We fit out tatami rooms and small guest houses, and we pay for repairs on everything we install.
We need a hand-cranked telescopic lifting column that stands in a floor pit and raises a low table.

1. Height over the two mounting faces is 305 mm closed and 705 mm open, because pits and table heights are built to this. Each turn of the crank lifts 5 mm.
2. With a table top fitted, it holds 3,000 N static on its axis. Nobody has to crank that load.
3. Fully raised, it withstands a person leaning with 500 N at 300 mm off the axis, in any direction.
4. One hand raises 300 N with no more than 25 N at the grip. The table stays where it is when the hand lets go.
5. Free play lets the raised top rock no more than 2 mm either way. Our fitters must be able to take up wear with the column in place; other repairs may be done on a bench.
6. It fits within 270 mm square. Floor and table top are wood and take 5 mm wood screws. The table top is 24 mm thick, with a 115 mm hole over the column.
7. In daily use nothing stands more than 4 mm above the table top. Whatever turns the column is kept inside it.
8. One person carries it: 10 kg at most.
9. Rooms are dry, but dust and crumbs fall on and around the table.
10. We take 3,000 a year, at a middle price. The maker works aluminium profiles and turned parts. It can pay for a few modest dies and moulds, has no broaching or deep-boring machines, and assembles with hand tools and an arbor press.

## Design

## What the table asks of the column

The stroke is 400 mm from a closed height of 305 mm. At 5 mm a turn that is 80 turns.

- **Static load:** 3,000 N straight down.
- **Lean:** 500 N × 0.3 m = 150 N m, worst when open.
- **Cranking:** 300 N, with 25 N at the hand.

## Getting 400 mm out of 305 mm

Between the plates there is room for tubes just under 300 mm long.

| Choice | At the brief's limits | Result |
|---|---|---|
| Two tubes | 400 mm of stroke exceeds their length, so they part | out |
| Three tubes, widest below | the gaps face up and catch crumbs | out |
| Three tubes, widest on top | the gaps face down | chosen |
| One screw, with cables for the upper stage | the screw carries twice the load, 6,000 N, and cables are one more wear part | out |
| Two screws in series | each carries 3,000 N | chosen |
| Standard leads of 2 and 3 mm | one stage travels 240 mm and keeps 39 mm of overlap | out |
| Two leads of 2.5 mm | each stage travels 200 mm and keeps 79 mm | chosen |

The 2.5 mm lead is special, so screws and nuts are cut in-house.

The tubes are 92, 104 and 113 mm wide, with walls of 2.5, 4.5 and 3 mm and gaps of 1.5 mm.

## Holding a leaning person on 79 mm of overlap

Guides 15 mm high sit at both ends of each overlap, 64 mm apart between centres. The lean loads them with 150 N m / 0.064 m = 2,340 N. With the 39 mm overlap it would be 6,250 N.

A guide in the middle of a flat wall would bend it. Take the outer tube's 107 mm span, 3 mm thick, with 60 mm of its height sharing the load: 2,340 × 107 / 8 / 90 mm³ ≈ 350 MPa, beyond the yield of 6063-T6. The facing corners are therefore cut back by 9 mm and the guides bear there, so the force runs along the walls. Toward a corner one guide takes it all. Its acetal is pressed hardest on the 6 × 12 mm shim ring behind it: 2,340 N / 85 mm² = 28 MPa.

The same lean strains the middle tube most at the very edge of its peg holes. With a 3 mm wall I estimate 230 MPa there, above the alloy's yield of 170 to 215 MPa, so this tube's wall is 4.5 mm. The stress falls at least in step with the thickness: 230 × 3 / 4.5 = 153 MPa at most. Thickening only the corners would save about 0.3 kg, but the two joints would then need different guides, and more moulds.

Extrusions scatter by more than the play allowed. Each pair of corners is gauged, and shim rings on the guides' pegs bring the play down to 0.03 mm. Toward a face this allows 0.042 mm at each guide, or 1.33 mrad a joint. Over levers of 443 and 243 mm, the top rocks 0.9 mm either way.

The pads at the foot of the two wider tubes have thin wings on the flats. Two M4 set screws a face press these wings to take up twist and the pads' wear. The sliders at the tubes' tops have no such screws, and their wear calls for thicker shims. With the column raised, all sixteen set screws can be reached.

## Two screws that turn as one

A sleeve on the base holds the lower nut. The hollow screw, Tr30 × 2.5, runs in it and carries the middle stage on a thrust bearing. A carrier in the middle tube holds the upper nut for the top screw, Tr16 × 2.5, which carries the top plate through a second thrust bearing. The tubes see only side loads and the upper nut's torque.

The top screw must drive the hollow one along 200 mm of travel. Broaching is not available, so an extruded liner with a hexagon bore is pinned inside the hollow screw, and a brass hexagon on the top screw's foot slides in it.

Torque at 300 N, with friction of 0.12:
- upper thread: 300 × 7.4 mm × tan(3.1° + 7.1°) = 0.40 N m
- lower thread: 300 × 14.4 mm × tan(1.6° + 7.1°) = 0.66 N m

The stages' own weight, about 39 N on the upper thread and 61 N on the lower, brings the sum to 1.24 N m. At a throw of 67 mm that is 18.5 N, which leaves 6.5 N for drag. Both lead angles are far below the friction angle, so the threads hold the table without a brake.

Strength at 3,000 N:
- Top screw, 13 mm root, 220 mm free: π² × 210,000 × 1,402 / 220² ≈ 60 kN to buckle.
- Hollow screw at its thinnest thread relief: 3,000 / 149 mm² = 20 MPa.
- Upper nut: about 8 MPa on the thread flanks.

Each nut lies loose under three shoulder screws and shifts up to 0.75 mm to find its screw. Two rigid nuts would fight the tube guides.

Closed, each screw's collar meets its nut. Open, a pinned collar meets the lower nut and the hexagon meets the upper one, with the guides still 49 mm apart.

## A crank that disappears into the table

A cup passes through the table's hole and holds the folded crank under a lid. Its body is 113.5 mm across, and its 119 mm rim covers the hole's edge. Plugged onto the 10 mm hexagon, the arm passes 10.8 mm above the rim. The raised grip drops 4 mm and locks behind a step, so it cannot fold unless it is lifted.

## Materials and processes at 3,000 a year

| Pieces | Material | Process | What it asks of the shape |
|---|---|---|---|
| Base and top plate | steel S355, 3 mm | laser, countersink, powder coat | flat |
| Three tubes, sleeve, liner | aluminium 6063-T6 | extrude, saw, drill | constant section; screw ports in the section of the sleeve and the inner and outer tubes |
| Guide pads and sliders, 16 a column | acetal | mould | thin, even walls |
| Carrier | aluminium A380 | die-cast, mill seats | 1.5° draft |
| Cup, lid | zinc | die-cast, nickel | draft, small radii |
| Nuts | phosphor bronze | turn from cast blanks | round |
| Screws | steel C45 | turn; hollow one from drawn tube | bore left as drawn |
| Top housing, stop collar | steel 11SMnPb30 | turn | round |
| Hex slider, grip | brass C360 | turn; mill the slider's flats | from bar |
| Crank | steel 42CrMo4 | investment cast, harden, chrome | socket and fork cast in |
| Knuckle | stainless 303 | turn, mill | from bar |
| Pull | stainless 301 | bend | one plane |
| Nameplate | aluminium 5052 | laser, anodise | flat |

Bought: thrust bearings 51101 and 51106, two flanged bushes, shims, a hardened support washer, circlips, spring pins and screws. There are no cables or hoses.

## Building it and opening it again

1. Build the screw unit: sleeve, both screws, nuts and carrier.
2. Press the shimmed guides into the tubes.
3. Slide the middle tube over the inner tube's foot and set its pad screws.
4. Lower the screw unit in and screw the carrier to the middle tube.
5. Slide on the outer tube from the same end and set its pad screws. Add the base plate.
6. Add the top bearing and the top plate with its housing, then shim and circlip.
7. Fit cup, crank, lid and nameplate.

The guides cannot pass each other, so new guides or shims mean taking the column out of the pit and removing both plates. I accept that as bench work for replacing guides, but not for taking up wear: before release the sliders need an adjuster, and the tubes around them holes through which a fitter can reach it with the column raised. The upper nut is easier: with the top plate off, it lifts out with its screw.

## Check against the brief

| Need | Verdict |
|---|---|
| 1. 305 / 705 mm, 5 mm a turn | met: 305 + 2 × 200 = 705 mm; 2 × 2.5 = 5 mm |
| 2. 3,000 N static | to be tested; screws and nuts have ample margin. The top plate is estimated at 190 MPa under a table top |
| 3. 500 N at 300 mm | to be tested, first with the lean at a corner: by estimate 153 MPa at most in the middle tube, against a yield of at least 170 MPa |
| 4. 25 N at the grip; stays put | to be tested for the guides' drag; 18.5 N by calculation without it. Staying put: met by calculation, self-locking |
| 5. 2 mm of rock; wear taken up in place | rock met by calculation: 0.9 mm. Wear partly missed: set screws take it up at the pads, but the sliders need new shims on the bench |
| 6. 270 mm square, wood screws, table hole | met: 245 mm; 5.5 mm holes; the rim's underside lies 24.4 mm up |
| 7. 4 mm above the table; crank inside | met: 3.1 mm, at the pull |
| 8. 10 kg | met: the pieces add up to about 8.8 kg, against a first estimate of 7.5 kg |
| 9. Dust and crumbs | to be tested; the gaps face down and a lid covers the drive, but there are no seals |
| 10. Middle price, maker's machines | not costed; nothing is broached or deep-bored, and screws, circlips, glue and press fits suit hand tools and an arbor press. Tooling open: five extrusion dies, two plastic moulds, three die-casting dies and the crank's wax mould are more than a few. They must be priced before release, and the cup turned and the lid milled instead if the maker can't pay for them all |

**Weak spots**
- When the lean points at a corner, the edge of the middle tube's peg holes is only 10% below the alloy's lowest yield, and that by estimate. The lean test comes first.
- Wear at the sliders cannot be taken up in place. Still to be worked out are an adjuster that bears 2,340 N behind a slider in a gap of 2.1 mm, and access holes that do not weaken the corners the sliders press on. The model has neither.
- The 3,000 N holds only through a table top. Spread over the bare plate, an estimated 2,400 to 2,800 N brings its centre hole to yield.
- Under the full lean each joint also tilts elastically by an estimated 0.2°, on top of the free play.

design.py (build123d, millimetres) builds the pieces and their assembly, and ends with product, the parts list, where each made piece names the folder of its shop programs. Its other words: bodies: what moves as one, the first standing still; joins: how the copies of a body hold; joints: a tree, each at 0 in the pose drawn; after: joints that move first; holds_by: the pair that keeps a setting, or hand, or load; loose: taken away before the rest moves; stops: copies that meet at the end of a range; loops: pins that close a linkage; couples: gears, screws, belts and cables; order: each copy with the way it comes from, and how far; show: about six seconds of the product at work; carries: the load of its use; yearly: how many are made in a year; spec: the ratings, loads, sizes and flows of such a product; turn: leaves its place by turning; drives: what moves each axis; tools: tool points with their payload. Part 1 of 2:

FILE: design.py
"""Hand-cranked three-stage lifting column: 305 closed, 705 open, 5 a turn, 3000 N static."""
import functools
import math

from build123d import *


# ---- Column
CLOSED = 305  # over the plates
STAGE_STROKE = 200  # of each stage
RATED_LOAD = 3000  # N, static, on the axis
CRANKING_LOAD = 300  # N, a table top and what stands on it; 50 N at the grip lift about 800
LEAN, LEAN_OUT = 500, 300

# ---- Screws: DIN 965 countersunk heads by thread (head diameter, head height, pitch)
HEADS = {3: (5.6, 1.65, 0.5), 4: (7.5, 2.2, 0.7), 5: (9.2, 2.5, 0.8)}
CLEARANCE = {3: 3.4, 4: 4.5, 5: 5.8}
SINK = {3: 5.8, 4: 8.4, 5: 10}
TAP_DRILL = {3: 2.5, 4: 3.3, 5: 4.2}
DRILL_POINT = 118
LEAD_IN = 0.5

# ---- Plates
PLATE = 245
PLATE_T = 3
PLATE_CORNER = 3
MOUNT_PITCH = 107.5  # eight holes for 5 mm wood screws
MOUNT_HOLE = 5.5
MOUNT_SINK = 9.6
TOP_PLATE_Z = CLOSED - PLATE_T

# ---- Tubes
OUTER, MIDDLE, INNER = 113, 104, 92
CORNER, OUTER_CORNER = 9, 3  # cut back on the middle and inner tubes and in the bores round them; on the outside
WALL, MIDDLE_WALL, INNER_WALL = 3, 4.5, 2.5  # the middle tube's keeps the edges of its peg holes below yield when a lean points at a corner
EDGE_R = 0.6
SKIRT_Z = 22  # lower edge of the outer and middle tubes
TUBE_TOP = 301  # of the middle and inner tubes, which leaves 79 of overlap at both joints when open
OUTER_L, MIDDLE_L, INNER_L = TOP_PLATE_Z - SKIRT_Z, TUBE_TOP - SKIRT_Z, TUBE_TOP - PLATE_T
LINES, INNER_LINES = 36, 27  # between the two fine lines of a face
LINE_W, LINE_DEPTH = 1.2, 0.5
OUTER_PORTS, INNER_PORTS = 104, 77  # squares of the M5 screw ports
PORT_BOSS, PORT_THREAD = 8.6, 16
PORT_SCREW_L = 16
NOTCH_W, NOTCH_DEPTH = 14, 9  # in the inner tube's top, for the carrier's lugs

# ---- Guides: they bear on the cut-back corners, so that a lean pulls along the walls and does not bend them
FACE_GAP = (OUTER - MIDDLE) / 2 - WALL
CORNER_GAP = FACE_GAP * math.sqrt(2)
GUIDE_SHIM = dict(bore=6, outside=12, t=0.5)  # DIN 988; each pair of corners is gauged and gets 0 to 1.2 of rings, in steps of 0.05
GUIDE_PLAY = 0.03  # at most, after shimming
GUIDE_H, GUIDE_BEVEL, BEVEL_L = 15, 0.5, 1.5
WING_T, SLIDER_WING, SLIDER_WING_PLAY = 1, 6, 0.15
PEG_HOLE, PEG_HOLE_DEPTH, PEG_HOLE_SINK = 6, 3.2, 6.6
PEG_GRIP, PEG_L, PEG_CORE = 0.1, 3.1, 3
PAD_SCREWS = 46  # between the two screws of an outer face; each presses one wing of a pad on the next tube, and takes up its wear
PAD_SCREW_UP, PAD_SCREW_SINK = 9, 4.8  # above the tube's edge; the hole's mouth
PAD_SCREW_L, PAD_WING_PAST = 3, 4
PAD_WING = MIDDLE / 2 - CORNER - PAD_SCREWS / 2 + PAD_WING_PAST
PAD_Z, SLIDER_Z = SKIRT_Z + GUIDE_H / 2, TUBE_TOP - GUIDE_H / 2

# ---- Nameplate
NAMEPLATE_W, NAMEPLATE_H, NAMEPLATE_T, NAMEPLATE_CORNER, NAMEPLATE_Z = 61, 17.5, 1, 0.5, 12.5

# ---- Trapezoidal threads Tr16 x 2.5 and Tr30 x 2.5, right hand, greased
LEAD = 2.5  # a special lead: two equal stages share the 5 a turn
FLANK_ANGLE = 30
ROOT_W = 0.9
CREST_PLAY = 0.25
THREAD_DEPTH = LEAD / 2 + CREST_PLAY
THREAD_RELIEF = 2 * LEAD
RELIEF_DEPTH = THREAD_DEPTH + 0.1
TOP_THREAD, HOLLOW_THREAD = 16, 30
TURNS = STAGE_STROKE / LEAD

# ---- Bought bearings and rings
TOP_BEARING = dict(bore=12, outside=26, height=9, clear=13, corner=0.3, ball=4.762, balls=11)  # 51101
LOW_BEARING = dict(bore=30, outside=47, height=11, clear=32, corner=0.6, ball=6.35, balls=17)  # 51106
TOP_BUSH = dict(bore=12, outside=18, length=8, flange=24, t=3, edge=0.4)
LOW_BUSH = dict(bore=30, outside=32, length=4, flange=37, t=1, edge=0.3)
TOP_CLIP = dict(t=1, lug=3.3, back=1.8, hole=1.7, wide=3.4, groove=11.5, slot=1.1, gap=3.3)  # DIN 471 12 x 1
LOW_CLIP = dict(t=1.5, lug=5, back=3.5, hole=2, wide=4.6, groove=28.6, slot=1.6, gap=6.4)  # DIN 471 30 x 1.5
TOP_SHIM, LOW_SHIM, SHIM_T, SUPPORT_T = 18, 42, 1, 2.5  # DIN 988 shim rings and support washer
END_PLAY = 0.1  # set by the choice of shim
JOURNAL_PLAY = 0.04
WASHER_ROOM = 1  # on the diameter, round a thrust bearing's housing washer
PIN_D = 4  # ISO 8752 spring pins

# ---- Both nuts lie loose under three shoulder screws and find their screw's axis
NUT_SCREW = dict(d=5, length=6, thread=4, thread_l=8, neck=3, neck_l=2, head=9, height=4, key=2.5)
NUT_FLOAT, NUT_END_PLAY = 0.75, 0.2
NUT_FLANGE_T, NUT_HOLE = NUT_SCREW["length"] - NUT_END_PLAY, NUT_SCREW["d"] + 2 * NUT_FLOAT

# ---- Top housing
HOUSING_D, HOUSING_T, HOUSING_WEB = 76, 6, 3
HOUSING_SPIGOT, HOUSING_SPIGOT_H, HOUSING_PLAY = 28, 2.8, 0.4
HOUSING_PCD, HOUSING_SCREW_L = 56, 8
TOP_BEARING_Z = TOP_PLATE_Z - HOUSING_WEB - TOP_BEARING["height"]
TOP_BUSH_Z = TOP_PLATE_Z + HOUSING_SPIGOT_H
TOP_SHIM_Z = TOP_BUSH_Z + TOP_BUSH["t"] + END_PLAY

# ---- Top screw, upper nut and hex slider
COLLAR_H = 4
TOP_COLLAR = 20
HEX_AF, HEX_L, HEX_Z, HEX_TIP = 10, 10, 312, 9
UPPER_NUT_L, UPPER_NUT_BODY, UPPER_NUT_FLANGE, UPPER_NUT_PCD = 18, 26, 60, 51
UPPER_NUT_Z = TOP_BEARING_Z - COLLAR_H - UPPER_NUT_L
DRIVER_AF, DRIVER_L, DRIVER_BORE, DRIVER_PLAY, DRIVER_PIN_L = 17, 16, 10, 0.4, 16
DRIVER_NOSE, DRIVER_FACE = 16, 19  # the end that leads in, and the end that meets the nut
TOP_SCREW_Z = UPPER_NUT_Z - STAGE_STROKE - DRIVER_L
TOP_SCREW_L = HEX_Z + HEX_L - TOP_SCREW_Z
FOOT_PLAY = 0.06
CENTRE_DEPTH, CENTRE_ANGLE = 3, 60  # centre hole in the foot

# ---- Carrier
CARRIER_WEB, CARRIER_WELL, CARRIER_WELL_DEPTH = 5, 44, 9
CARRIER_WALL, CARRIER_BOWL, CARRIER_SKIRT_H, CARRIER_BOSS = 3, 84, 4, 8
CARRIER_DRAFT, CARRIER_FILLET = 1.5, 1.5
CARRIER_PLAY, CARRIER_LUG, CARRIER_LUG_W = 0.5, 7, 10
CARRIER_TAP_DEPTH, CARRIER_DRILL_DEPTH = 9.5, 11.5
CARRIER_SCREW_L, LUG_TAP_DEPTH, LUG_DRILL_DEPTH = 10, 5.5, 6.5
LOW_BUSH_Z = UPPER_NUT_Z - CARRIER_WELL_DEPTH
CARRIER_Z = LOW_BUSH_Z - CARRIER_WEB  # the face that lies on the thrust bearing
LUG_Z = TUBE_TOP - NOTCH_DEPTH + 1
CARRIER_SCREW_Z = LUG_Z + CARRIER_LUG / 2
LOW_SHIM_Z = LOW_BUSH_Z + LOW_BUSH["t"] + END_PLAY

# ---- Hollow screw with its liner, lower nut, stop collar and sleeve
HOLLOW_TUBE, HOLLOW_BORE, HOLLOW_BAND_H, HOLLOW_FOOT = 32, 23, 5, 26  # cold-drawn tube 32 x 4.5; a band of it stays under the bearing
HOLLOW_TOP = UPPER_NUT_Z - 1
LOW_BEARING_Z = CARRIER_Z - LOW_BEARING["height"]
SUPPORT_Z = LOW_BEARING_Z - SUPPORT_T
LOWER_NUT_L, LOWER_NUT_BODY, LOWER_NUT_FLANGE = 20, 36, 55
LOWER_NUT_Z = SUPPORT_Z - HOLLOW_BAND_H - LOWER_NUT_L
STOP_D, STOP_L, STOP_PIN_L = 34, 10, 32
HOLLOW_Z = LOWER_NUT_Z - STAGE_STROKE - STOP_L
HOLLOW_L = HOLLOW_TOP - HOLLOW_Z
LINER_PLAY = 0.5  # only the stop collar's pin holds the liner, so its top follows the slider
LINER_D, LINER_AF, LINER_L, LINER_MOUTH = HOLLOW_BORE - LINER_PLAY, DRIVER_AF + DRIVER_PLAY, HOLLOW_L - LEAD_IN, 20.5
SLEEVE_BORE, SLEEVE_WALL, SLEEVE_PCD, SLEEVE_BOSS, SLEEVE_THREAD, SLEEVE_SCREW_L = 39, 2, 46, 8, 12, 12
SLEEVE_TOP = LOWER_NUT_Z + LOWER_NUT_L - NUT_FLANGE_T
SLEEVE_L = SLEEVE_TOP - PLATE_T

# ---- Cup, lid and pull
CUP_D, CUP_H, CUP_RIM, CUP_RIM_T, CUP_RIM_EDGE = 113.5, 26.2, 119, 1.8, 0.7
CUP_BORE, CUP_FLOOR, CUP_FILLET, BORE_DRAFT = 103, 3, 1.5, 1.5  # the ledge catches a lid that is laid on 3 aside
CUP_DRAFT, CORE_DRAFT, ROOT_R = 0.7, 2, 0.3
CUP_SCREW_L, CUP_PLAY = 12, 0.4  # the screws pass the top plate into the housing
LID_D, LID_T, LID_PLAY, LID_EDGE, LID_TURN = 109, 2.5, 0.6, 0.4, 5
LID_Z = CLOSED + CUP_H - LID_T
RECESS_W, RECESS_B, RECESS_CORNER = 51, 18.5, 3
RECESS_DEPTH, RECESS_WALL, RECESS_BACK = 4.5, 1.8, 1.9  # the back lies so far behind the pull's axis and stops it
PULL_WIRE, PULL_W, PULL_REACH, PULL_BEND, PULL_TIP = 2.5, 44, 13, 5, 5
PULL_Y, PULL_TILT, PULL_SWING = -23, 13, 93
PULL_PLAY, PULL_CATCH, PULL_FLOAT = 0.3, 2, 0.4  # the pull is sprung open and catches so deep in the lid's bridge
PULL_AXIS = LID_T - RECESS_DEPTH + PULL_WIRE / 2  # below the lid's underside, so negative
REST_W, REST_PITCH = 5, 28  # two ribs under the pull's bar

# ---- Crank
CRANK_D, CRANK_THROW, CRANK_SHANK, CRANK_POST, CRANK_BLEND = 15, 67, 37.5, 17, 5
SOCKET_AF, SOCKET_DEPTH, SOCKET_MOUTH = HEX_AF + 0.3, HEX_L, 13.5  # for the 10 mm hexagon
FOLD_IN, FOLD_DOWN, FOLD_PIN, FOLD_PIN_L, FOLD_PLAY = 4, 4.5, 3, 10, 0.2
FOLD_DROP = 4  # the raised grip drops so far and its tongue locks behind a step in the fork; it is lifted to fold
TONGUE_T, TONGUE_L, TONGUE_EDGE, FORK_W = 5, 7.5 + FOLD_DROP, 1, 5.4
TONGUE_BACK, TONGUE_FOOT = 5.5, 4.8  # from the grip's axis
BELL_L, BELL_STRAIGHT, NECK = 11, 2, 9
GRIP_L, GRIP_BELLY, GRIP_TIP, GRIP_PLAY = 43, 20, 7, 0.1
JOURNAL_D, JOURNAL_L, JOURNAL_TIP = 6.5, 24, 4.7
GRIP_SCREW_L, GRIP_TAP_DEPTH, GRIP_DRILL_DEPTH = 6, 7.5, 10
STOW_ALONG, STOW_ACROSS = 36, 15  # the folded crank lies in the cup beside the hexagon

BASE = (Align.CENTER, Align.CENTER, Align.MIN)
HANG = (Align.CENTER, Align.CENTER, Align.MAX)
SIDES, CORNERS = (0, 90, 180, 270), (45, 135, 225, 315)
MOUNT_HOLES = [(i * MOUNT_PITCH, j * MOUNT_PITCH) for i in (-1, 0, 1) for j in (-1, 0, 1) if i or j]


def slope(degrees):
    return math.tan(math.radians(degrees))


def square(side):
    return [(i * side / 2, j * side / 2) for i, j in ((1, 1), (-1, 1), (-1, -1), (1, -1))]


def circle(pcd, count, start=0):
    turns = [math.radians(start + 360 * k / count) for k in range(count)]
    return [(pcd / 2 * math.cos(t), pcd / 2 * math.sin(t)) for t in turns]


SLEEVE_SCREWS = circle(SLEEVE_PCD, 3)
HOUSING_SCREWS = circle(HOUSING_PCD, 3, 90)
CUP_SCREWS = circle(HOUSING_PCD, 3, 30)
NUT_SCREWS = circle(UPPER_NUT_PCD, 3)


def from_above(spots, z):
    return [Location((x, y, z)) for x, y in spots]


def from_below(spots, z=0):
    return [Location((x, y, z), (180, 0, 0)) for x, y in spots]


def on_faces(width, spots, sides=SIDES):
    """Places (across, z) on the faces of a tube, each with its z pointing outward and its y up."""
    return [Rot(0, 0, side) * Location((x, -width / 2, z), (90, 0, 0)) for side in sides for x, z in spots]


def on_corners(width, z):
    """Places on the cut-back corners of a tube or a bore, each with its z pointing outward and its y up."""
    return on_faces((width - CORNER) * math.sqrt(2), [(0, z)], CORNERS)


def half_section(points):
    """The section (radius, z) of a round piece."""
    with BuildSketch(Plane.XZ) as section:
        Polygon(*points, align=None)
    return section.sketch


def drilled_hole(d, depth):
    """A blind hole down from z = 0, with the drill's point."""
    with BuildPart() as hole:
        revolve(half_section([(0, 0), (0, -depth - d / 2 / slope(DRILL_POINT / 2)), (d / 2, -depth), (d / 2, 0)]), Axis.Z)
    return hole.part


def tapped_hole(d, thread, depth):
    core = drilled_hole(TAP_DRILL[d], depth)
    with BuildPart() as hole:
        add(core)
        Cylinder(d / 2, thread, align=HANG)
    return hole.part


def thread_turn(root, crest):
    """One turn of a trapezoidal groove, from its root's radius to a little past the crest."""
    mouth = crest + math.copysign(CREST_PLAY, crest - root)
    flare = ROOT_W / 2 + abs(mouth - root) * slope(FLANK_ANGLE / 2)
    with BuildPart() as turn:
        with BuildLine() as path:
            Helix(LEAD, LEAD, root)
        sweep(half_section([(root, -ROOT_W / 2), (mouth, -flare), (mouth, flare), (root, ROOT_W / 2)]), path=path.line, is_frenet=True)
    return turn.part


def thread_places(piece_z, start, end, nut=False):
    """Where the turns of a groove begin in a piece that stands at piece_z. A nut's lie half a lead from its screw's."""
    first = start - LEAD - (piece_z + start + nut * LEAD / 2) % LEAD
    return [(0, 0, first + k * LEAD) for k in range(math.ceil((end - first) / LEAD + 0.4))]


# ---------------------------------------------------------------- plates
def plate_outline():
    with BuildSketch() as outline:
        RectangleRounded(PLATE, PLATE, PLATE_CORNER)
    return outline.sketch


def make_base_plate():
    with BuildPart() as plate:
        extrude(plate_outline(), PLATE_T)
        with Locations(*from_above(MOUNT_HOLES, PLATE_T)):
            CounterSinkHole(MOUNT_HOLE / 2, MOUNT_SINK / 2, counter_sink_angle=90)
        with Locations(*from_below(square(INNER_PORTS))):
            CounterSinkHole(CLEARANCE[5] / 2, SINK[5] / 2, counter_sink_angle=90)
        with Locations(*from_below(SLEEVE_SCREWS)):
            CounterSinkHole(CLEARANCE[4] / 2, SINK[4] / 2, counter_sink_angle=90)
    return plate.part


def make_top_plate():
    with BuildPart() as plate:
        extrude(plate_outline(), PLATE_T)
        with Locations(*from_below(MOUNT_HOLES)):  # countersunk for screws into the table top
            CounterSinkHole(MOUNT_HOLE / 2, MOUNT_SINK / 2, counter_sink_angle=90)
        with Locations(*from_above(square(OUTER_PORTS), PLATE_T)):
            CounterSinkHole(CLEARANCE[5] / 2, SINK[5] / 2, counter_sink_angle=90)
        Hole((HOUSING_SPIGOT + HOUSING_PLAY) / 2)  # the holes under the cup
        with Locations(*from_above(HOUSING_SCREWS, PLATE_T)):
            CounterSinkHole(CLEARANCE[4] / 2, SINK[4] / 2, counter_sink_angle=90)
        with Locations(*CUP_SCREWS):
            Hole(CLEARANCE[4] / 2)
    return plate.part


def make_nameplate():
    with BuildPart() as plate:
        with BuildSketch():
            RectangleRounded(NAMEPLATE_W, NAMEPLATE_H, NAMEPLATE_CORNER)
        extrude(amount=NAMEPLATE_T)
    return plate.part


# ---------------------------------------------------------------- tubes and guides
def octagon(width, corner=CORNER):
    """A square with its corners cut back."""
    with BuildSketch() as outline:
        Rectangle(width, width)
        chamfer(outline.vertices(), corner)
        fillet(outline.vertices(), EDGE_R)
    return outline.sketch


def tube_section(width, corner, wall, lines, ports=0):
    """An extrusion with two fine lines a face, and closed screw ports in its corners."""
    outside, inside = octagon(width, corner), octagon(width - 2 * wall)
    with BuildSketch() as section:
        add(outside)
        add(inside, mode=Mode.SUBTRACT)
        with PolarLocations(0, 4), Locations((-lines / 2, -width / 2), (lines / 2, -width / 2)):
            Polygon((-LINE_W / 2, 0), (LINE_W / 2, 0), (0, LINE_DEPTH), align=None, mode=Mode.SUBTRACT)
        if ports:
            with PolarLocations(ports / math.sqrt(2), 4, 45):
                if ports == INNER_PORTS:
                    Circle(PORT_BOSS / 2)
                    Rectangle(PORT_BOSS / 4, PORT_BOSS, align=(Align.MIN, Align.CENTER))
                Circle(TAP_DRILL[5] / 2, mode=Mode.SUBTRACT)
    return section.sketch


def tube_with_lead_in(width, length):
    """The outline of a tube whose foot is chamfered to enter the pads."""
    with BuildPart() as outline:
        extrude(octagon(width), length)
        chamfer(outline.edges().group_by(Axis.Z)[0], LEAD_IN)
    return outline.part


def bore_mouth(tube):
    """The upper edge of a tube's bore, where the sliders enter."""
    return tube.faces().sort_by(Axis.Z)[-1].inner_wires().sort_by(SortBy.LENGTH)[-1].edges()


def pad_screw_places(width):
    across = (PAD_SCREWS - (OUTER - width)) / 2
    return on_faces(width, [(-across, PAD_SCREW_UP), (across, PAD_SCREW_UP)])


INNER_SECTION = (INNER, CORNER, INNER_WALL, INNER_LINES, INNER_PORTS)
MIDDLE_SECTION = (MIDDLE, CORNER, MIDDLE_WALL, INNER_LINES)
OUTER_SECTION = (OUTER, OUTER_CORNER, WALL, LINES, OUTER_PORTS)
INNER_PEG_PLACES = on_corners(INNER, SLIDER_Z - PLATE_T)
MIDDLE_PEG_PLACES = on_corners(MIDDLE, SLIDER_Z - SKIRT_Z) + on_corners(MIDDLE, PAD_Z - SKIRT_Z)
OUTER_PEG_PLACES = [place * Rot(0, 180, 0) for place in on_corners(OUTER - 2 * WALL, PAD_Z - SKIRT_Z)]  # in the bore, so that nothing shows outside
CARRIER_SPOTS = [(0, CARRIER_SCREW_Z - SKIRT_Z)]


def make_inner_tube():
    section, outline, peg_hole = tube_section(*INNER_SECTION), tube_with_lead_in(INNER, INNER_L), drilled_hole(PEG_HOLE, PEG_HOLE_DEPTH)
    with BuildPart() as tube:
        extrude(section, INNER_L)
        add(outline, mode=Mode.INTERSECT)
        with Locations(*square(INNER_PORTS)):
            Hole(5 / 2, PORT_THREAD)
        with Locations(*INNER_PEG_PLACES):
            add(peg_hole, mode=Mode.SUBTRACT)
        with Locations((0, 0, INNER_L)), PolarLocations(INNER / 2, 4):
            Box(NOTCH_W, NOTCH_W, NOTCH_DEPTH, align=HANG, mode=Mode.SUBTRACT)
    return tube.part


def make_middle_tube():
    section, outline = tube_section(*MIDDLE_SECTION), tube_with_lead_in(MIDDLE, MIDDLE_L)
    with BuildPart() as tube:
        extrude(section, MIDDLE_L)
        add(outline, mode=Mode.INTERSECT)
        chamfer(bore_mouth(tube), LEAD_IN)
        with Locations(*pad_screw_places(MIDDLE)):
            CounterSinkHole(4 / 2, PAD_SCREW_SINK / 2, 2 * WALL, 90)
        with Locations(*MIDDLE_PEG_PLACES):
            CounterSinkHole(PEG_HOLE / 2, PEG_HOLE_SINK / 2, 2 * MIDDLE_WALL, 90)
        with Locations(*on_faces(MIDDLE, CARRIER_SPOTS)):
            CounterSinkHole(CLEARANCE[3] / 2, SINK[3] / 2, 2 * WALL, 90)
    return tube.part


def make_outer_tube():
    section, peg_hole = tube_section(*OUTER_SECTION), drilled_hole(PEG_HOLE, PEG_HOLE_DEPTH)
    with BuildPart() as tube:
        extrude(section, OUTER_L)
        chamfer(bore_mouth(tube), LEAD_IN)
        with Locations(*from_above(square(OUTER_PORTS), OUTER_L)):
            Hole(5 / 2, PORT_THREAD)
        with Locations(*pad_screw_places(OUTER)):
            CounterSinkHole(4 / 2, PAD_SCREW_SINK / 2, 2 * WALL, 90)
        with Locations(*OUTER_PEG_PLACES):
            add(peg_hole, mode=Mode.SUBTRACT)
    return tube.part


def corner_line(land, wing, reach):
    """A line (across, outward) round a tube's corner: land off the cut-back face, wing off the two flats, and so far along them."""
    half, tip = CORNER / math.sqrt(2), (CORNER + reach) / math.sqrt(2)
    knee = half + wing * math.sqrt(2) - land
    return [(-tip, land + knee - tip), (-knee, land), (knee, land), (tip, land + knee - tip)]


SLIDER_FACE = corner_line(CORNER_GAP - GUIDE_PLAY, FACE_GAP - SLIDER_WING_PLAY, SLIDER_WING)
SLIDER_BACK = corner_line(GUIDE_SHIM["t"], FACE_GAP - SLIDER_WING_PLAY - WING_T, SLIDER_WING)
PAD_FACE = corner_line(GUIDE_PLAY, 0, PAD_WING)
PAD_BACK = corner_line(CORNER_GAP - GUIDE_SHIM["t"], WING_T, PAD_WING)


def corner_guide(face, back):
    """A land with two wings, and a hollow peg behind it. z = 0 lies on the narrower tube's corner, z points outward and y up."""
    slides, seat = face[1][1], back[1][1]
    with BuildPart() as guide:
        with BuildSketch(Plane.XZ):
            with BuildLine():
                Polyline(*face, *reversed(back), close=True)
            make_face()
        extrude(amount=GUIDE_H / 2, both=True)
        for end in (0, -1):
            end_face = guide.faces().sort_by(Axis.Y)[end]
            lead_in = [e for e in end_face.edges() if abs(e.tangent_at().X) > 0.5 and any(math.dist((v.X, v.Z), knee) < 1e-6 for v in e.vertices() for knee in face[1:3])]
            chamfer(lead_in, GUIDE_BEVEL, BEVEL_L, reference=end_face)
        with Locations(Location((0, 0, seat), (0, 180 * (seat < slides), 0))):
            Cylinder((PEG_HOLE + PEG_GRIP) / 2, PEG_L, align=BASE)
            Cylinder(PEG_CORE / 2, PEG_L, align=BASE, mode=Mode.SUBTRACT)
        chamfer(guide.edges().filter_by(GeomType.CIRCLE).group_by(SortBy.RADIUS)[-1].sort_by_distance((0, 0, slides))[-1], LEAD_IN)
    return guide.part


def make_guide_slider():
    return corner_guide(SLIDER_FACE, SLIDER_BACK)


def make_guide_pad():
    return corner_guide(PAD_FACE, PAD_BACK)


# ---------------------------------------------------------------- screw drive
def sleeve_section():
    """A round extrusion with three M4 screw ports."""
    with BuildSketch() as section:
        Circle(SLEEVE_BORE / 2 + SLEEVE_WALL)
        with Locations(*SLEEVE_SCREWS):
            Circle(SLEEVE_BOSS / 2)
        fillet([v for v in section.vertices() if math.hypot(v.X, v.Y) < SLEEVE_PCD / 2], SLEEVE_WALL)
        Circle(SLEEVE_BORE / 2, mode=Mode.SUBTRACT)
        with Locations(*SLEEVE_SCREWS):
            Circle(TAP_DRILL[4] / 2, mode=Mode.SUBTRACT)
    return section.sketch


def make_sleeve():
    section = sleeve_section()
    with BuildPart() as sleeve:
        extrude(section, SLEEVE_L)
        with Locations(*from_below(SLEEVE_SCREWS), *from_above(SLEEVE_SCREWS, SLEEVE_L)):
            Hole(4 / 2, SLEEVE_THREAD)
    return sleeve.part


def nut_bore(thread, length):
    """A nut's bore from its top down, opened at both ends to beyond the thread's root."""
    core, mouth = (thread - LEAD) / 2, (thread - LEAD) / 2 + RELIEF_DEPTH
    return [(mouth, length), (core, length - RELIEF_DEPTH / 2), (core, RELIEF_DEPTH / 2), (mouth, 0)]


def lower_nut_outside():
    body, flange, under = LOWER_NUT_BODY / 2, LOWER_NUT_FLANGE / 2, LOWER_NUT_L - NUT_FLANGE_T
    return [(body - LEAD_IN, 0), (body, LEAD_IN), (body, under), (flange, under), (flange, LOWER_NUT_L - LEAD_IN), (flange - LEAD_IN, LOWER_NUT_L)]


@functools.cache
def make_lower_nut():
    groove = thread_turn(HOLLOW_THREAD / 2 + CREST_PLAY, (HOLLOW_THREAD - LEAD) / 2)
    with BuildPart() as nut:
        revolve(half_section(lower_nut_outside() + nut_bore(HOLLOW_THREAD, LOWER_NUT_L)), Axis.Z)
        with Locations(*SLEEVE_SCREWS):
            Hole(NUT_HOLE / 2)
        with Locations(*thread_places(LOWER_NUT_Z, 0, LOWER_NUT_L, nut=True)):
            add(groove, mode=Mode.SUBTRACT)
    return nut.part


def upper_nut_outside():
    flange, body = UPPER_NUT_FLANGE / 2, UPPER_NUT_BODY / 2
    return [(flange, 0), (flange, NUT_FLANGE_T - LEAD_IN), (flange - LEAD_IN, NUT_FLANGE_T),
            (body + 1, NUT_FLANGE_T), (body, NUT_FLANGE_T + 1), (body, UPPER_NUT_L - LEAD_IN), (body - LEAD_IN, UPPER_NUT_L)]


@functools.cache
def make_upper_nut():
    groove = thread_turn(TOP_THREAD / 2 + CREST_PLAY, (TOP_THREAD - LEAD) / 2)
    with BuildPart() as nut:
        revolve(half_section(upper_nut_outside() + nut_bore(TOP_THREAD, UPPER_NUT_L)), Axis.Z)
        with Locations(*NUT_SCREWS):
            Hole(NUT_HOLE / 2)
        with Locations(*thread_places(UPPER_NUT_Z, 0, UPPER_NUT_L, nut=True)):
            add(groove, mode=Mode.SUBTRACT)
    return nut.part


def screw_shank(foot, foot_l, thread, collar_z):
    """A screw's outline from its foot to under its collar: pinned foot, thread, relief."""
    foot, crest, relief = (foot - FOOT_PLAY) / 2, thread / 2, thread / 2 - RELIEF_DEPTH
    end = collar_z - THREAD_RELIEF
    return [(foot - LEAD_IN, 0), (foot, LEAD_IN), (foot, foot_l), (relief, foot_l), (crest, foot_l + RELIEF_DEPTH), (crest, end - RELIEF_DEPTH), (relief, end), (relief, collar_z)]


def screw_head(collar, collar_z, bearing_z, bearing, top, edge=LEAD_IN, washer=0):
    """A screw's outline from its collar up: the thrust bearing's seat, then the journal for the bush."""
    seat, journal, over, step = bearing["bore"] / 2, (bearing["bore"] - JOURNAL_PLAY) / 2, bearing_z - washer, bearing_z + bearing["height"] / 2
    return [(collar / 2, collar_z), (collar / 2, over), (seat, over), (seat, step), (journal, step + LEAD_IN), (journal, top - edge), (journal - edge, top)]


HOLLOW_COLLAR_Z = SUPPORT_Z - HOLLOW_BAND_H - HOLLOW_Z
TOP_COLLAR_Z = TOP_BEARING_Z - COLLAR_H - TOP_SCREW_Z
LOW_GROOVE_Z = LOW_SHIM_Z + SHIM_T - HOLLOW_Z
TOP_GROOVE_Z = TOP_SHIM_Z + SHIM_T - TOP_SCREW_Z
HOLLOW_SHANK = screw_shank(HOLLOW_FOOT, STOP_L, HOLLOW_THREAD, HOLLOW_COLLAR_Z)
HOLLOW_HEAD = screw_head(HOLLOW_TUBE, HOLLOW_COLLAR_Z, LOW_BEARING_Z - HOLLOW_Z, LOW_BEARING, HOLLOW_L, washer=SUPPORT_T)
TOP_SHANK = screw_shank(DRIVER_BORE, DRIVER_L, TOP_THREAD, TOP_COLLAR_Z)
TOP_HEAD = screw_head(TOP_COLLAR, TOP_COLLAR_Z, TOP_BEARING_Z - TOP_SCREW_Z, TOP_BEARING, TOP_SCREW_L, edge=(TOP_BEARING["bore"] - JOURNAL_PLAY - HEX_TIP) / 2)


def clip_groove(clip, z):
    root = clip["groove"] / 2
    return half_section([(root, z), (root + clip["lug"], z), (root + clip["lug"], z + clip["slot"]), (root, z + clip["slot"])])


@functools.cache
def make_hollow_screw():
    bore = HOLLOW_BORE / 2
    groove = thread_turn(HOLLOW_THREAD / 2 - THREAD_DEPTH, HOLLOW_THREAD / 2)
    with BuildPart() as screw:
        revolve(half_section(HOLLOW_SHANK + HOLLOW_HEAD + [(bore + LEAD_IN, HOLLOW_L), (bore, HOLLOW_L - LEAD_IN), (bore, LEAD_IN), (bore + LEAD_IN, 0)]), Axis.Z)
        revolve(clip_groove(LOW_CLIP, LOW_GROOVE_Z), Axis.Z, mode=Mode.SUBTRACT)
        with Locations(Location((0, 0, STOP_L / 2), (90, 0, 0))):
            Hole(PIN_D / 2)
        with Locations(*thread_places(HOLLOW_Z, STOP_L, HOLLOW_COLLAR_Z - THREAD_RELIEF)):
            add(groove, mode=Mode.SUBTRACT)
    return screw.part


@functools.cache
def make_top_screw():
    groove = thread_turn(TOP_THREAD / 2 - THREAD_DEPTH, TOP_THREAD / 2)
    with BuildPart() as screw:
        revolve(half_section([(0, CENTRE_DEPTH), (CENTRE_DEPTH * slope(CENTRE_ANGLE / 2), 0)] + TOP_SHANK + TOP_HEAD + [(0, TOP_SCREW_L)]), Axis.Z)
        revolve(clip_groove(TOP_CLIP, TOP_GROOVE_Z), Axis.Z, mode=Mode.SUBTRACT)
        with BuildSketch(Plane.XY.offset(TOP_SCREW_L)):  # drive head, 10 across flats
            Circle(TOP_COLLAR / 2)
            RegularPolygon(HEX_AF / 2, 6, major_radius=False, mode=Mode.SUBTRACT)
        extrude(amount=-HEX_L, mode=Mode.SUBTRACT)
        with Locations(Location((0, 0, DRIVER_L / 2), (90, 0, 0))):
            Hole(PIN_D / 2)
        with Locations(*thread_places(TOP_SCREW_Z, DRIVER_L, TOP_COLLAR_Z - THREAD_RELIEF)):
            add(groove, mode=Mode.SUBTRACT)
    return screw.part


def ring_section(bore, outside, length, edge=LEAD_IN):
    """A plain ring, its edges broken."""
    a, b = bore / 2, outside / 2
    return [(a + LEAD_IN, 0), (b - edge, 0), (b, edge), (b, length - edge), (b - edge, length), (a + LEAD_IN, length), (a, length - LEAD_IN), (a, LEAD_IN)]


def make_stop_collar():
    with BuildPart() as collar:
        revolve(half_section(ring_section(HOLLOW_FOOT, STOP_D, STOP_L)), Axis.Z)
        with Locations(Location((0, 0, STOP_L / 2), (90, 0, 0))):
            Hole(PIN_D / 2)
    return collar.part


def liner_section():
    """A round extrusion with a hexagon bore, in which the slider runs."""
    with BuildSketch() as section:
        RegularPolygon(LINER_AF / 2, 6, major_radius=False)
        fillet(section.vertices(), EDGE_R)
        bore = section.sketch
        Circle(LINER_D / 2)
        add(bore, mode=Mode.SUBTRACT)
    return section.sketch


def make_drive_liner():
    section = liner_section()
    with BuildPart() as liner:
        extrude(section, LINER_L)
        with Locations((0, 0, LINER_L)):
            Cone(0, LINER_MOUTH / 2, LINER_MOUTH / 2, align=HANG, mode=Mode.SUBTRACT)
        with Locations(Location((0, 0, STOP_L / 2), (90, 0, 0))):
            Hole(PIN_D / 2)
    return liner.part


def make_hex_slider():
    bore, nose, face, past = DRIVER_BORE / 2, DRIVER_NOSE / 2, DRIVER_FACE / 2, DRIVER_AF * 2 / 3
    turned = half_section([(bore + LEAD_IN, 0), (nose, 0), (past, past - nose), (past, DRIVER_L - past + face), (face, DRIVER_L), (bore + LEAD_IN, DRIVER_L), (bore, DRIVER_L - LEAD_IN), (bore, LEAD_IN)])
    with BuildPart() as slider:
        with BuildSketch():
            RegularPolygon(DRIVER_AF / 2, 6, major_radius=False)
        extrude(amount=DRIVER_L)
        revolve(turned, Axis.Z, mode=Mode.INTERSECT)
        with Locations(Location((0, 0, DRIVER_L / 2), (90, 0, 0))):
            Hole(PIN_D / 2)
    return slider.part


BEARING_POCKET = LOW_BEARING["outside"] + WASHER_ROOM
CARRIER_SEAT, CARRIER_RIM = UPPER_NUT_Z - CARRIER_Z, LUG_Z - CARRIER_Z
CARRIER_W = MIDDLE - 2 * MIDDLE_WALL - CARRIER_PLAY
CARRIER_SIDE_HOLES = on_faces(CARRIER_W, [(0, CARRIER_SCREW_Z - CARRIER_Z)])


def carrier_casting(stock=0.0):
    """A bowl that hangs from four lugs in the middle tube. z = 0 lies on the thrust bearing; stock is left on the faces that are milled."""
    draft, top, seat = slope(CARRIER_DRAFT), CARRIER_RIM + CARRIER_LUG, CARRIER_SEAT + stock
    bowl, skirt, well, bore = CARRIER_BOWL / 2, BEARING_POCKET / 2 + CARRIER_WALL, CARRIER_WELL / 2 + CARRIER_WALL, LOW_BUSH["outside"] / 2
    cast = 2 * draft * bool(stock)
    with BuildPart() as casting:
        with BuildSketch(Plane.XZ) as section:
            Polygon((bore - stock, -stock), (BEARING_POCKET / 2 - stock - cast * CARRIER_SKIRT_H, -stock), (BEARING_POCKET / 2 - stock, -CARRIER_SKIRT_H), (skirt, -CARRIER_SKIRT_H),
                    (skirt + draft * CARRIER_SKIRT_H, 0), (bowl - draft * CARRIER_RIM, 0), (bowl, CARRIER_RIM), (bowl - draft * CARRIER_LUG, top), (bowl - CARRIER_WALL, top),
                    (bowl - CARRIER_WALL - draft * (top - CARRIER_WALL), CARRIER_WALL), (well + draft * (seat - CARRIER_WALL), CARRIER_WALL), (well, seat), (CARRIER_WELL / 2 - stock, seat),
                    (CARRIER_WELL / 2 - stock - cast * CARRIER_WELL_DEPTH, CARRIER_WEB + stock), (bore - stock + cast * CARRIER_WEB, CARRIER_WEB + stock), align=None)
            fillet([v for v in section.vertices() if v.X > well and 0 <= round(v.Y, 3) <= CARRIER_WALL], CARRIER_FILLET)
            if stock:
                fillet([v for v in section.vertices() if v.X > bore and round(v.Y, 3) in (-stock, CARRIER_WEB + stock)], 2 * stock)
        revolve(axis=Axis.Z)
        with Locations(*from_above(NUT_SCREWS, CARRIER_FILLET)):  # bosses for the nut's screws
            Cone(CARRIER_BOSS / 2 + draft * seat, CARRIER_BOSS / 2, seat - CARRIER_FILLET, align=BASE)
        for side in SIDES:  # lugs that the tube is screwed to
            with BuildSketch(Plane.XY.offset(CARRIER_RIM).rotated((0, 0, side))):
                with Locations((CARRIER_W / 2, 0)):
                    Rectangle(CARRIER_W / 2 - bowl + CARRIER_WALL / 2, CARRIER_LUG_W, align=(Align.MAX, Align.CENTER))
            extrude(amount=CARRIER_LUG, taper=CARRIER_DRAFT)
    return casting.part


def make_carrier():
    casting, nut_hole, side_hole = carrier_casting(), tapped_hole(4, CARRIER_TAP_DEPTH, CARRIER_DRILL_DEPTH), tapped_hole(3, LUG_TAP_DEPTH, LUG_DRILL_DEPTH)
    with BuildPart() as carrier:
        add(casting)
        with Locations((0, 0, CARRIER_WEB)):
            Cylinder(CARRIER_WELL / 2, CARRIER_SEAT, align=BASE, mode=Mode.SUBTRACT)
            CounterSinkHole(LOW_BUSH["outside"] / 2, LOW_BUSH["outside"] / 2 + LEAD_IN, counter_sink_angle=90)
        with Locations(*from_above(NUT_SCREWS, CARRIER_SEAT)):
            add(nut_hole, mode=Mode.SUBTRACT)
        with Locations(*CARRIER_SIDE_HOLES):
            add(side_hole, mode=Mode.SUBTRACT)
    return carrier.part


def housing_outside():
    disc, spigot, top = HOUSING_D / 2, HOUSING_SPIGOT / 2, HOUSING_T + HOUSING_SPIGOT_H
    return [(disc - LEAD_IN, 0), (disc, LEAD_IN), (disc, HOUSING_T), (spigot, HOUSING_T), (spigot, top - LEAD_IN), (spigot - LEAD_IN, top)]


def housing_inside():
    bore, pocket, top, floor = TOP_BUSH["outside"] / 2, (TOP_BEARING["outside"] + WASHER_ROOM) / 2, HOUSING_T + HOUSING_SPIGOT_H, HOUSING_T - HOUSING_WEB
    return [(bore + LEAD_IN, top), (bore, top - LEAD_IN), (bore, floor), (pocket, floor), (pocket, LEAD_IN), (pocket + LEAD_IN, 0)]


def make_top_housing():
    with BuildPart() as housing:
        revolve(half_section(housing_outside() + housing_inside()), Axis.Z)
        with Locations(*HOUSING_SCREWS, *CUP_SCREWS):
            Hole(4 / 2)
    return housing.part


# ---------------------------------------------------------------- cup, lid and pull
CUP_PARTING = CUP_H - CUP_RIM_T


def make_cup():
    body, rim, seat, bore, hole = CUP_D / 2, CUP_RIM / 2, (LID_D + LID_PLAY) / 2, CUP_BORE / 2, (TOP_BUSH["flange"] + CUP_PLAY) / 2
    ledge, core = CUP_H - LID_T, slope(CORE_DRAFT)
    mouth = seat + core * (LID_T - LID_EDGE)
    with BuildPart() as cup:
        with BuildSketch(Plane.XZ) as section:
            Polygon((hole, 0), (body - slope(CUP_DRAFT) * CUP_PARTING, 0), (body, CUP_PARTING), (rim, CUP_PARTING), (rim - core, CUP_PARTING + CUP_RIM_EDGE), (body, CUP_H), (mouth + LID_EDGE, CUP_H),
                    (mouth, CUP_H - LID_EDGE), (seat, ledge), (bore, ledge), (bore - slope(BORE_DRAFT) * (ledge - CUP_FLOOR), CUP_FLOOR), (hole + core * CUP_FLOOR, CUP_FLOOR), align=None)
            fillet([v for v in section.vertices() if v.X > hole + 1 and round(v.Y, 3) == CUP_FLOOR], CUP_FILLET)
            fillet([v for v in section.vertices() if (round(v.X, 3), round(v.Y, 3)) in ((round(seat, 3), round(ledge, 3)), (bore, round(ledge, 3)), (body, round(CUP_PARTING, 3)))], ROOT_R)
            fillet(section.vertices().group_by(Axis.Y)[0].sort_by(Axis.X)[-1], EDGE_R)
            fillet(section.vertices().group_by(Axis.Y)[-1].sort_by(Axis.X)[-1], CUP_FLOOR)
        revolve(axis=Axis.Z)
        with Locations(*from_above(CUP_SCREWS, CUP_FLOOR)):
            CounterSinkHole(CLEARANCE[4] / 2, SINK[4] / 2, counter_sink_angle=90)
    return cup.part


RECESS_Y = PULL_Y + RECESS_BACK - RECESS_B / 2
RECESS_FLOOR = LID_T - RECESS_DEPTH
PULL_END = PULL_W / 2 - PULL_BEND - PULL_TIP
BRIDGE_W, BRIDGE_B = 2 * (PULL_END + PULL_CATCH), PULL_WIRE + PULL_PLAY + 2 * RECESS_WALL


def lid_recess():
    """The room in which the pull lies, round the bridge that holds its ends."""
    with BuildPart() as recess:
        with BuildSketch(Plane.XY.offset(RECESS_FLOOR)) as outline:
            with Locations((0, RECESS_Y)):
                RectangleRounded(RECESS_W, RECESS_B, RECESS_CORNER)
            with Locations((0, PULL_Y)):
                Rectangle(BRIDGE_W, BRIDGE_B, mode=Mode.SUBTRACT)
            fillet([v for v in outline.vertices() if abs(v.X) < BRIDGE_W / 2 + PULL_FLOAT], LID_EDGE)
        extrude(amount=RECESS_DEPTH, taper=-CORE_DRAFT)
        fillet(recess.faces().sort_by(Axis.Z)[0].edges(), ROOT_R)
    return recess.part


def pull_groove():
    """The room in which one end of the pull turns: open below, and toward the recess along x."""
    with BuildPart() as groove:
        Box(PULL_FLOAT + PULL_CATCH + LEAD_IN, PULL_WIRE + PULL_PLAY, RECESS_DEPTH + RECESS_WALL, align=(Align.MIN, Align.CENTER, Align.MAX))
        fillet([e for e in groove.edges() if e.center().X < PULL_CATCH and e.center().Z > -RECESS_DEPTH], ROOT_R)
    return groove.part


def make_lid():
    recess, groove, radius = lid_recess(), pull_groove(), LID_D / 2
    tilt = math.radians(PULL_TILT)
    with BuildPart() as lid:
        revolve(half_section([(0, 0), (radius - LEAD_IN, 0), (radius, LEAD_IN), (radius, LID_T - LID_EDGE), (radius - LID_EDGE, LID_T), (0, LID_T)]), Axis.Z)
        with BuildSketch():  # the recess's wall
            with Locations((0, RECESS_Y)):
                RectangleRounded(RECESS_W + 2 * RECESS_WALL, RECESS_B + 2 * RECESS_WALL, RECESS_CORNER + RECESS_WALL)
        extrude(amount=RECESS_FLOOR - RECESS_WALL, taper=CORE_DRAFT)
        fillet(lid.faces().sort_by(SortBy.AREA)[-2].inner_wires()[0].edges(), LEAD_IN)
        add(recess, mode=Mode.SUBTRACT)
        with Locations(*[(x, PULL_Y - PULL_REACH * math.cos(tilt), RECESS_FLOOR) for x in (-REST_PITCH / 2, REST_PITCH / 2)]):
            Box(REST_W, PULL_WIRE, PULL_REACH * math.sin(tilt), align=BASE)
        with Locations((0, PULL_Y, PULL_AXIS + (PULL_WIRE + PULL_PLAY) / 2)), PolarLocations(PULL_END - PULL_FLOAT, 2):
            add(groove, mode=Mode.SUBTRACT)
    return lid.part


def make_pull():
    with BuildPart() as pull:
        with BuildLine() as path:
            FilletPolyline((-PULL_END, 0), (-PULL_W / 2, 0), (-PULL_W / 2, -PULL_REACH), (PULL_W / 2, -PULL_REACH), (PULL_W / 2, 0), (PULL_END, 0), radius=PULL_BEND)
        with BuildSketch(Plane.YZ.offset(-PULL_END)):
            Circle(PULL_WIRE / 2)
        sweep(path=path.line)
    return pull.part


# ---------------------------------------------------------------- crank
FOLD_X, FOLD_Z = CRANK_THROW - FOLD_IN, CRANK_POST - FOLD_DOWN


def crank_socket():
    with BuildPart() as socket:
        with BuildSketch(Plane.XY.offset(-CRANK_SHANK)):
            fillet(RegularPolygon(SOCKET_AF / 2, 6, major_radius=False, rotation=30).vertices(), EDGE_R)
        extrude(amount=SOCKET_DEPTH)
        fillet(socket.edges().group_by(Axis.Z)[-1], LEAD_IN)
        with Locations((0, 0, -CRANK_SHANK)):
            Cone(SOCKET_MOUTH / 2, HEX_TIP / 2, (SOCKET_MOUTH - HEX_TIP) / 2, align=BASE)
    return socket.part


def crank_fork():
    """The room for the tongue: open toward the arm, with a back wall that stops the grip upright and a step that locks it."""
    back, step, floor = TONGUE_BACK + FOLD_PLAY, TONGUE_FOOT + FOLD_PLAY, -TONGUE_L - FOLD_PLAY
    front, ledge = -CRANK_D / 2 - LEAD_IN, floor + FOLD_DROP
    with BuildPart() as fork:
        with BuildSketch(Plane.XZ):
            with Locations((CRANK_THROW, CRANK_POST)):
                Polygon((front, 0), (front, floor), (step, floor), (step, ledge - LEAD_IN), (step + LEAD_IN, ledge), (back, ledge), (back, 0), align=None)
        extrude(amount=FORK_W / 2, both=True)
        fillet(fork.edges().group_by(Axis.Z)[0], ROOT_R)
    return fork.part


def crank_casting():
    """Shank, arm and post. The origin is where the shank's axis meets the arm's; the arm lies along x."""
    radius, bend, cheek = CRANK_D / 2, CRANK_D / 2 + CRANK_BLEND, FOLD_DOWN - FOLD_PLAY
    socket, fork = crank_socket(), crank_fork()
    with BuildPart() as crank:
        with BuildSketch(Plane.XY.offset(-CRANK_SHANK).rotated((0, 0, 180))):
            Circle(radius)
        with BuildLine() as path:
            Polyline((0, 0, -CRANK_SHANK), (0, 0, 0), (CRANK_THROW, 0, 0), (CRANK_THROW, 0, CRANK_POST))
        sweep(path=path.line, transition=Transition.ROUND)
        with BuildSketch(Plane.XY.offset(-bend)):  # blend inside the first elbow
            Circle(radius - LEAD_IN)
        revolve(axis=Axis((bend, 0, -bend), (0, 1, 0)), revolution_arc=90)
        with BuildSketch(Plane.XZ):  # the fork's cheeks are rounded about the pin, so that the grip folds
            with Locations((FOLD_X, FOLD_Z)):
                Rectangle(CRANK_D, CRANK_D, align=(Align.MAX, Align.MIN))
                Circle(cheek, mode=Mode.SUBTRACT)
        extrude(amount=CRANK_D, both=True, mode=Mode.SUBTRACT)
        add([socket, fork], mode=Mode.SUBTRACT)
    return crank.part


def make_crank():
    casting = crank_casting()
    with BuildPart() as crank:
        add(casting)
        with Locations(Location((FOLD_X, 0, FOLD_Z), (90, 0, 0))):
            Hole(FOLD_PIN / 2)
    return crank.part


KNUCKLE_TOP = BELL_L + GRIP_L + 2 * GRIP_PLAY
BELL_R = ((BELL_L - BELL_STRAIGHT) ** 2 + ((CRANK_D - NECK) / 2) ** 2) / (CRANK_D - NECK)


def knuckle_journal():
    step = BELL_L + JOURNAL_L
    return [(NECK / 2, BELL_L), (JOURNAL_D / 2, BELL_L), (JOURNAL_D / 2, step), (JOURNAL_TIP / 2, step + 1), (JOURNAL_TIP / 2, KNUCKLE_TOP)]


def make_knuckle():
    """The bell under the grip, with the grip's journal and the tongue that folds. z = 0 lies on the crank's post."""
    radius, hole = CRANK_D / 2, tapped_hole(3, GRIP_TAP_DEPTH, GRIP_DRILL_DEPTH)
    with BuildPart() as knuckle:
        with BuildSketch(Plane.XZ):
            with BuildLine():
                Polyline(*knuckle_journal(), (0, KNUCKLE_TOP), (0, -TONGUE_L), (radius - TONGUE_EDGE, -TONGUE_L), (radius, TONGUE_EDGE - TONGUE_L), (radius, BELL_STRAIGHT))
                RadiusArc((radius, BELL_STRAIGHT), (NECK / 2, BELL_L), -BELL_R)
            make_face()
        revolve(axis=Axis.Z)
        with GridLocations(0, TONGUE_T + CRANK_D, 1, 2):
            Box(2 * CRANK_D, CRANK_D, TONGUE_L, align=HANG, mode=Mode.SUBTRACT)
        with Locations((TONGUE_BACK + radius, 0, 0), (TONGUE_FOOT + radius, 0, FOLD_DROP - TONGUE_L)):
            Box(CRANK_D, CRANK_D, TONGUE_L, align=HANG, mode=Mode.SUBTRACT)
        with BuildSketch(Plane.XZ):  # the pin's slot
            with Locations((-FOLD_IN, -FOLD_DOWN - FOLD_DROP / 2)):
                SlotCenterToCenter(FOLD_DROP, FOLD_PIN + FOLD_PLAY, rotation=90)
        extrude(amount=TONGUE_T, both=True, mode=Mode.SUBTRACT)
        with Locations((0, 0, KNUCKLE_TOP)):
            add(hole, mode=Mode.SUBTRACT)
    return knuckle.part


GRIP_ARC = [(NECK / 2, 0), (CRANK_D / 2, GRIP_BELLY), (GRIP_TIP / 2, GRIP_L)]
GRIP_BORE, GRIP_TIP_BORE, GRIP_BORE_L = JOURNAL_D + GRIP_PLAY, JOURNAL_TIP + GRIP_PLAY, JOURNAL_L + 1


def make_grip():
    step = (GRIP_BORE - GRIP_TIP_BORE) / 2 / slope(DRILL_POINT / 2)
    with BuildPart() as grip:
        with BuildSketch(Plane.XZ):
            with BuildLine():
                ThreePointArc(*GRIP_ARC)
                Polyline(GRIP_ARC[-1], (GRIP_TIP_BORE / 2, GRIP_L), (GRIP_TIP_BORE / 2, GRIP_BORE_L + step), (GRIP_BORE / 2, GRIP_BORE_L), (GRIP_BORE / 2, LEAD_IN / 2), (GRIP_BORE / 2 + LEAD_IN / 2, 0), GRIP_ARC[0])
            make_face()
        revolve(axis=Axis.Z)
    return grip.part


# ---------------------------------------------------------------- bought parts
def head_sink(d):
    """How far a countersunk head's top lies above the face, when it is seated."""
    head, height, _ = HEADS[d]
    return height - (SINK[d] - d) / 2


def make_countersunk_screw(d, length):
    """DIN 965 with a cross recess; the head's top at z = 0."""
    head, height, pitch = HEADS[d]
    with BuildPart() as screw:
        revolve(half_section([(0, 0), (0, -length), (d / 2 - pitch / 2, -length), (d / 2, pitch / 2 - length), (d / 2, -height), (head / 2, (head - d) / 2 - height), (head / 2, 0)]), Axis.Z)
        for plane in (Plane.XZ, Plane.YZ):
            with BuildSketch(plane):
                Polygon((-d / 2, 0), (-d / 6, -height), (d / 6, -height), (d / 2, 0), align=None)
            extrude(amount=d / 9, both=True, mode=Mode.SUBTRACT)
    return screw.part


def make_button_screw(d, length, head, key, height):
    """ISO 7380; the head bears on z = 0."""
    with BuildPart() as screw:
        with BuildSketch(Plane.XZ):
            with BuildLine():
                Polyline((0.7 * key, height), (0, height), (0, 0), (head / 2, 0), (head / 2, height / 6))
                RadiusArc((head / 2, height / 6), (0.7 * key, height), -head / 2)
            make_face()
        revolve(axis=Axis.Z)
        Cylinder(d / 2, length, align=HANG)
        with BuildSketch(Plane.XY.offset(height)):
            RegularPolygon(key / 2, 6, major_radius=False)
        extrude(amount=-0.6 * height, mode=Mode.SUBTRACT)
    return screw.part


def make_shoulder_screw(size):
    """The shoulder seats on z = 0."""
    with BuildPart() as screw:
        Cylinder(size["d"] / 2, size["length"], align=BASE)
        Cylinder(size["neck"] / 2, size["neck_l"], align=HANG)
        with Locations((0, 0, -size["neck_l"])):
            Cylinder(size["thread"] / 2, size["thread_l"] - size["neck_l"], align=HANG)
        with Locations((0, 0, size["length"])):
            Cylinder(size["head"] / 2, size["height"], align=BASE)
        chamfer(screw.edges().group_by(Axis.Z)[0] + screw.edges().group_by(Axis.Z)[-1], size["thread"] / 10)
        with BuildSketch(Plane.XY.offset(size["length"] + size["height"])):
            RegularPolygon(size["key"] / 2, 6, major_radius=False)
        extrude(amount=-size["height"] / 2, mode=Mode.SUBTRACT)
    return screw.part

def make_set_screw(d, length, key):
    """ISO 4026; its flat point at z = 0."""
    with BuildPart() as screw:
        Cylinder(d / 2, length, align=BASE)
        chamfer(screw.edges().group_by(Axis.Z)[0], 3 / 16 * d)
        with BuildSketch(Plane.XY.offset(length)):
            RegularPolygon(key / 2, 6, major_radius=False)
        extrude(amount=-length / 2, mode=Mode.SUBTRACT)
    return screw.part


def make_spring_pin(d, length):
    """ISO 8752, about its middle."""
    with BuildPart() as pin:
        Cylinder(d / 2, length)
        chamfer(pin.edges().filter_by(GeomType.CIRCLE), d / 10)
        Hole(0.3 * d)
        Box(0.12 * d, d, length, align=(Align.CENTER, Align.MAX, Align.CENTER), mode=Mode.SUBTRACT)
    return pin.part


def make_bearing_washer(bearing, on_shaft):
    """One washer of a thrust ball bearing, its back on z = 0."""
    bore, outside = (bearing["bore"], bearing["outside"] - 0.2) if on_shaft else (bearing["clear"], bearing["outside"])
    with BuildPart() as washer:
        Cylinder(outside / 2, (bearing["height"] - 0.55 * bearing["ball"]) / 2, align=BASE)
        Cylinder(bore / 2, bearing["height"], mode=Mode.SUBTRACT)
        fillet(washer.edges().filter_by(GeomType.CIRCLE).group_by(Axis.Z)[0], bearing["corner"])
        with Locations((0, 0, bearing["height"] / 2 + 0.02 * bearing["ball"] - 0.02)):
            Torus((bearing["bore"] + bearing["outside"]) / 4, 0.52 * bearing["ball"], mode=Mode.SUBTRACT)
    return washer.part


def make_bearing_balls(bearing):
    """The balls in their cage, about their middle plane."""
    track = (bearing["bore"] + bearing["outside"]) / 4
    with BuildPart() as balls:
        Cylinder(track + 0.58 * bearing["ball"], 0.35 * bearing["ball"])
        Cylinder(track - 0.58 * bearing["ball"], bearing["height"], mode=Mode.SUBTRACT)
        with PolarLocations(track, bearing["balls"]):
            Sphere(bearing["ball"] / 2)
    return balls.part


def make_bush(size):
    """A flanged bush; the flange seats on z = 0."""
    bore, body, flange, edge, end = size["bore"] / 2, size["outside"] / 2, size["flange"] / 2, size["edge"], size["t"] - size["length"]
    with BuildPart() as bush:
        revolve(half_section([(bore, end), (body - edge, end), (body, end + edge), (body, 0), (flange, 0), (flange, size["t"]), (bore + edge, size["t"]), (bore, size["t"] - edge)]), Axis.Z)
    return bush.part


def make_shim(bore, outside, t=SHIM_T):
    with BuildPart() as shim:
        Cylinder(outside / 2, t, align=BASE)
        Hole(bore / 2 + 0.03)
    return shim.part


def make_circlip(clip):
    """DIN 471, as it sits in its groove."""
    inner, across = clip["groove"] / 2, (clip["gap"] + clip["wide"]) / 2
    down = math.sqrt((inner + clip["lug"] - clip["hole"]) ** 2 - across**2)
    with BuildPart() as ring:
        with BuildSketch():
            with Locations((0, 0.2 * clip["back"])):
                Circle(inner + 0.8 * clip["back"])
            with Locations((-across, -0.6 * inner), (across, -0.6 * inner)):
                Rectangle(clip["wide"], inner + clip["lug"], align=(Align.CENTER, Align.MAX))
            Circle(inner + clip["lug"], mode=Mode.INTERSECT)
            Circle(inner, mode=Mode.SUBTRACT)
            Rectangle(clip["gap"], inner + 2 * clip["lug"], align=(Align.CENTER, Align.MAX), mode=Mode.SUBTRACT)
            with Locations((-across, -down), (across, -down)):
                Circle(clip["hole"] / 2, mode=Mode.SUBTRACT)
        extrude(amount=clip["t"])
    return ring.part


# ---------------------------------------------------------------- places
LID_PLACE = Location((0, 0, LID_Z), (0, 0, LID_TURN))
PULL_PLACE = LID_PLACE * Location((0, PULL_Y, PULL_AXIS), (-PULL_TILT, 0, 0))
STOWED_Z = CLOSED + CUP_FLOOR + CRANK_D / 2
STOWED = Location((-STOW_ALONG, STOW_ACROSS, STOWED_Z), (-90, 0, 0))
FOLD_PLACE = STOWED * Pos(FOLD_X, 0, FOLD_Z)
KNUCKLE_PLACE = FOLD_PLACE * Rot(0, -90, 0) * Pos(FOLD_IN, 0, FOLD_DOWN + FOLD_DROP)
SLIDER_PLACES = on_corners(INNER, SLIDER_Z) + on_corners(MIDDLE, SLIDER_Z)
PAD_PLACES = on_corners(INNER, PAD_Z) + on_corners(MIDDLE, PAD_Z)
GUIDE_SHIM_PLACES = SLIDER_PLACES + [place * Pos(0, 0, CORNER_GAP - GUIDE_SHIM["t"]) for place in PAD_PLACES]
PAD_SCREW_PLACES = [Pos(0, 0, SKIRT_Z) * place * Pos(0, 0, WING_T - FACE_GAP - wall) for width, wall in ((MIDDLE, MIDDLE_WALL), (OUTER, WALL)) for place in pad_screw_places(width)]
ACROSS, OVER = Rot(90, 0, 0), Rot(180, 0, 0)

if __name__ == "__main__":
    slider, pad, guide_shim = make_guide_slider(), make_guide_pad(), make_shim(**GUIDE_SHIM)
    pad_screw = make_set_screw(4, PAD_SCREW_L, 2)
    port_screw = make_countersunk_screw(5, PORT_SCREW_L)
    sleeve_screw = make_countersunk_screw(4, SLEEVE_SCREW_L)
    housing_screw = make_countersunk_screw(4, HOUSING_SCREW_L)
    cup_screw = make_countersunk_screw(4, CUP_SCREW_L)
    carrier_screw = make_countersunk_screw(3, CARRIER_SCREW_L)
    nut_screw = make_shoulder_screw(NUT_SCREW)
    assembly = Compound(children=[
        Pos(0, 0, 0) * make_base_plate(),  # Base plate-1
        Pos(0, 0, PLATE_T) * make_inner_tube(),  # Inner tube-1
        Pos(0, 0, SKIRT_Z) * make_middle_tube(),  # Middle tube-1
        Pos(0, 0, SKIRT_Z) * make_outer_tube(),  # Outer tube-1
        Pos(0, 0, TOP_PLATE_Z) * make_top_plate(),  # Top plate-1
        Pos(0, -INNER / 2, NAMEPLATE_Z) * ACROSS * make_nameplate(),  # Nameplate-1
        *[place * slider for place in SLIDER_PLACES],  # Guide slider
        *[place * pad for place in PAD_PLACES],  # Guide pad
        *[place * guide_shim for place in GUIDE_SHIM_PLACES],  # Guide shim
        *[place * pad_screw for place in PAD_SCREW_PLACES],  # Pad screw
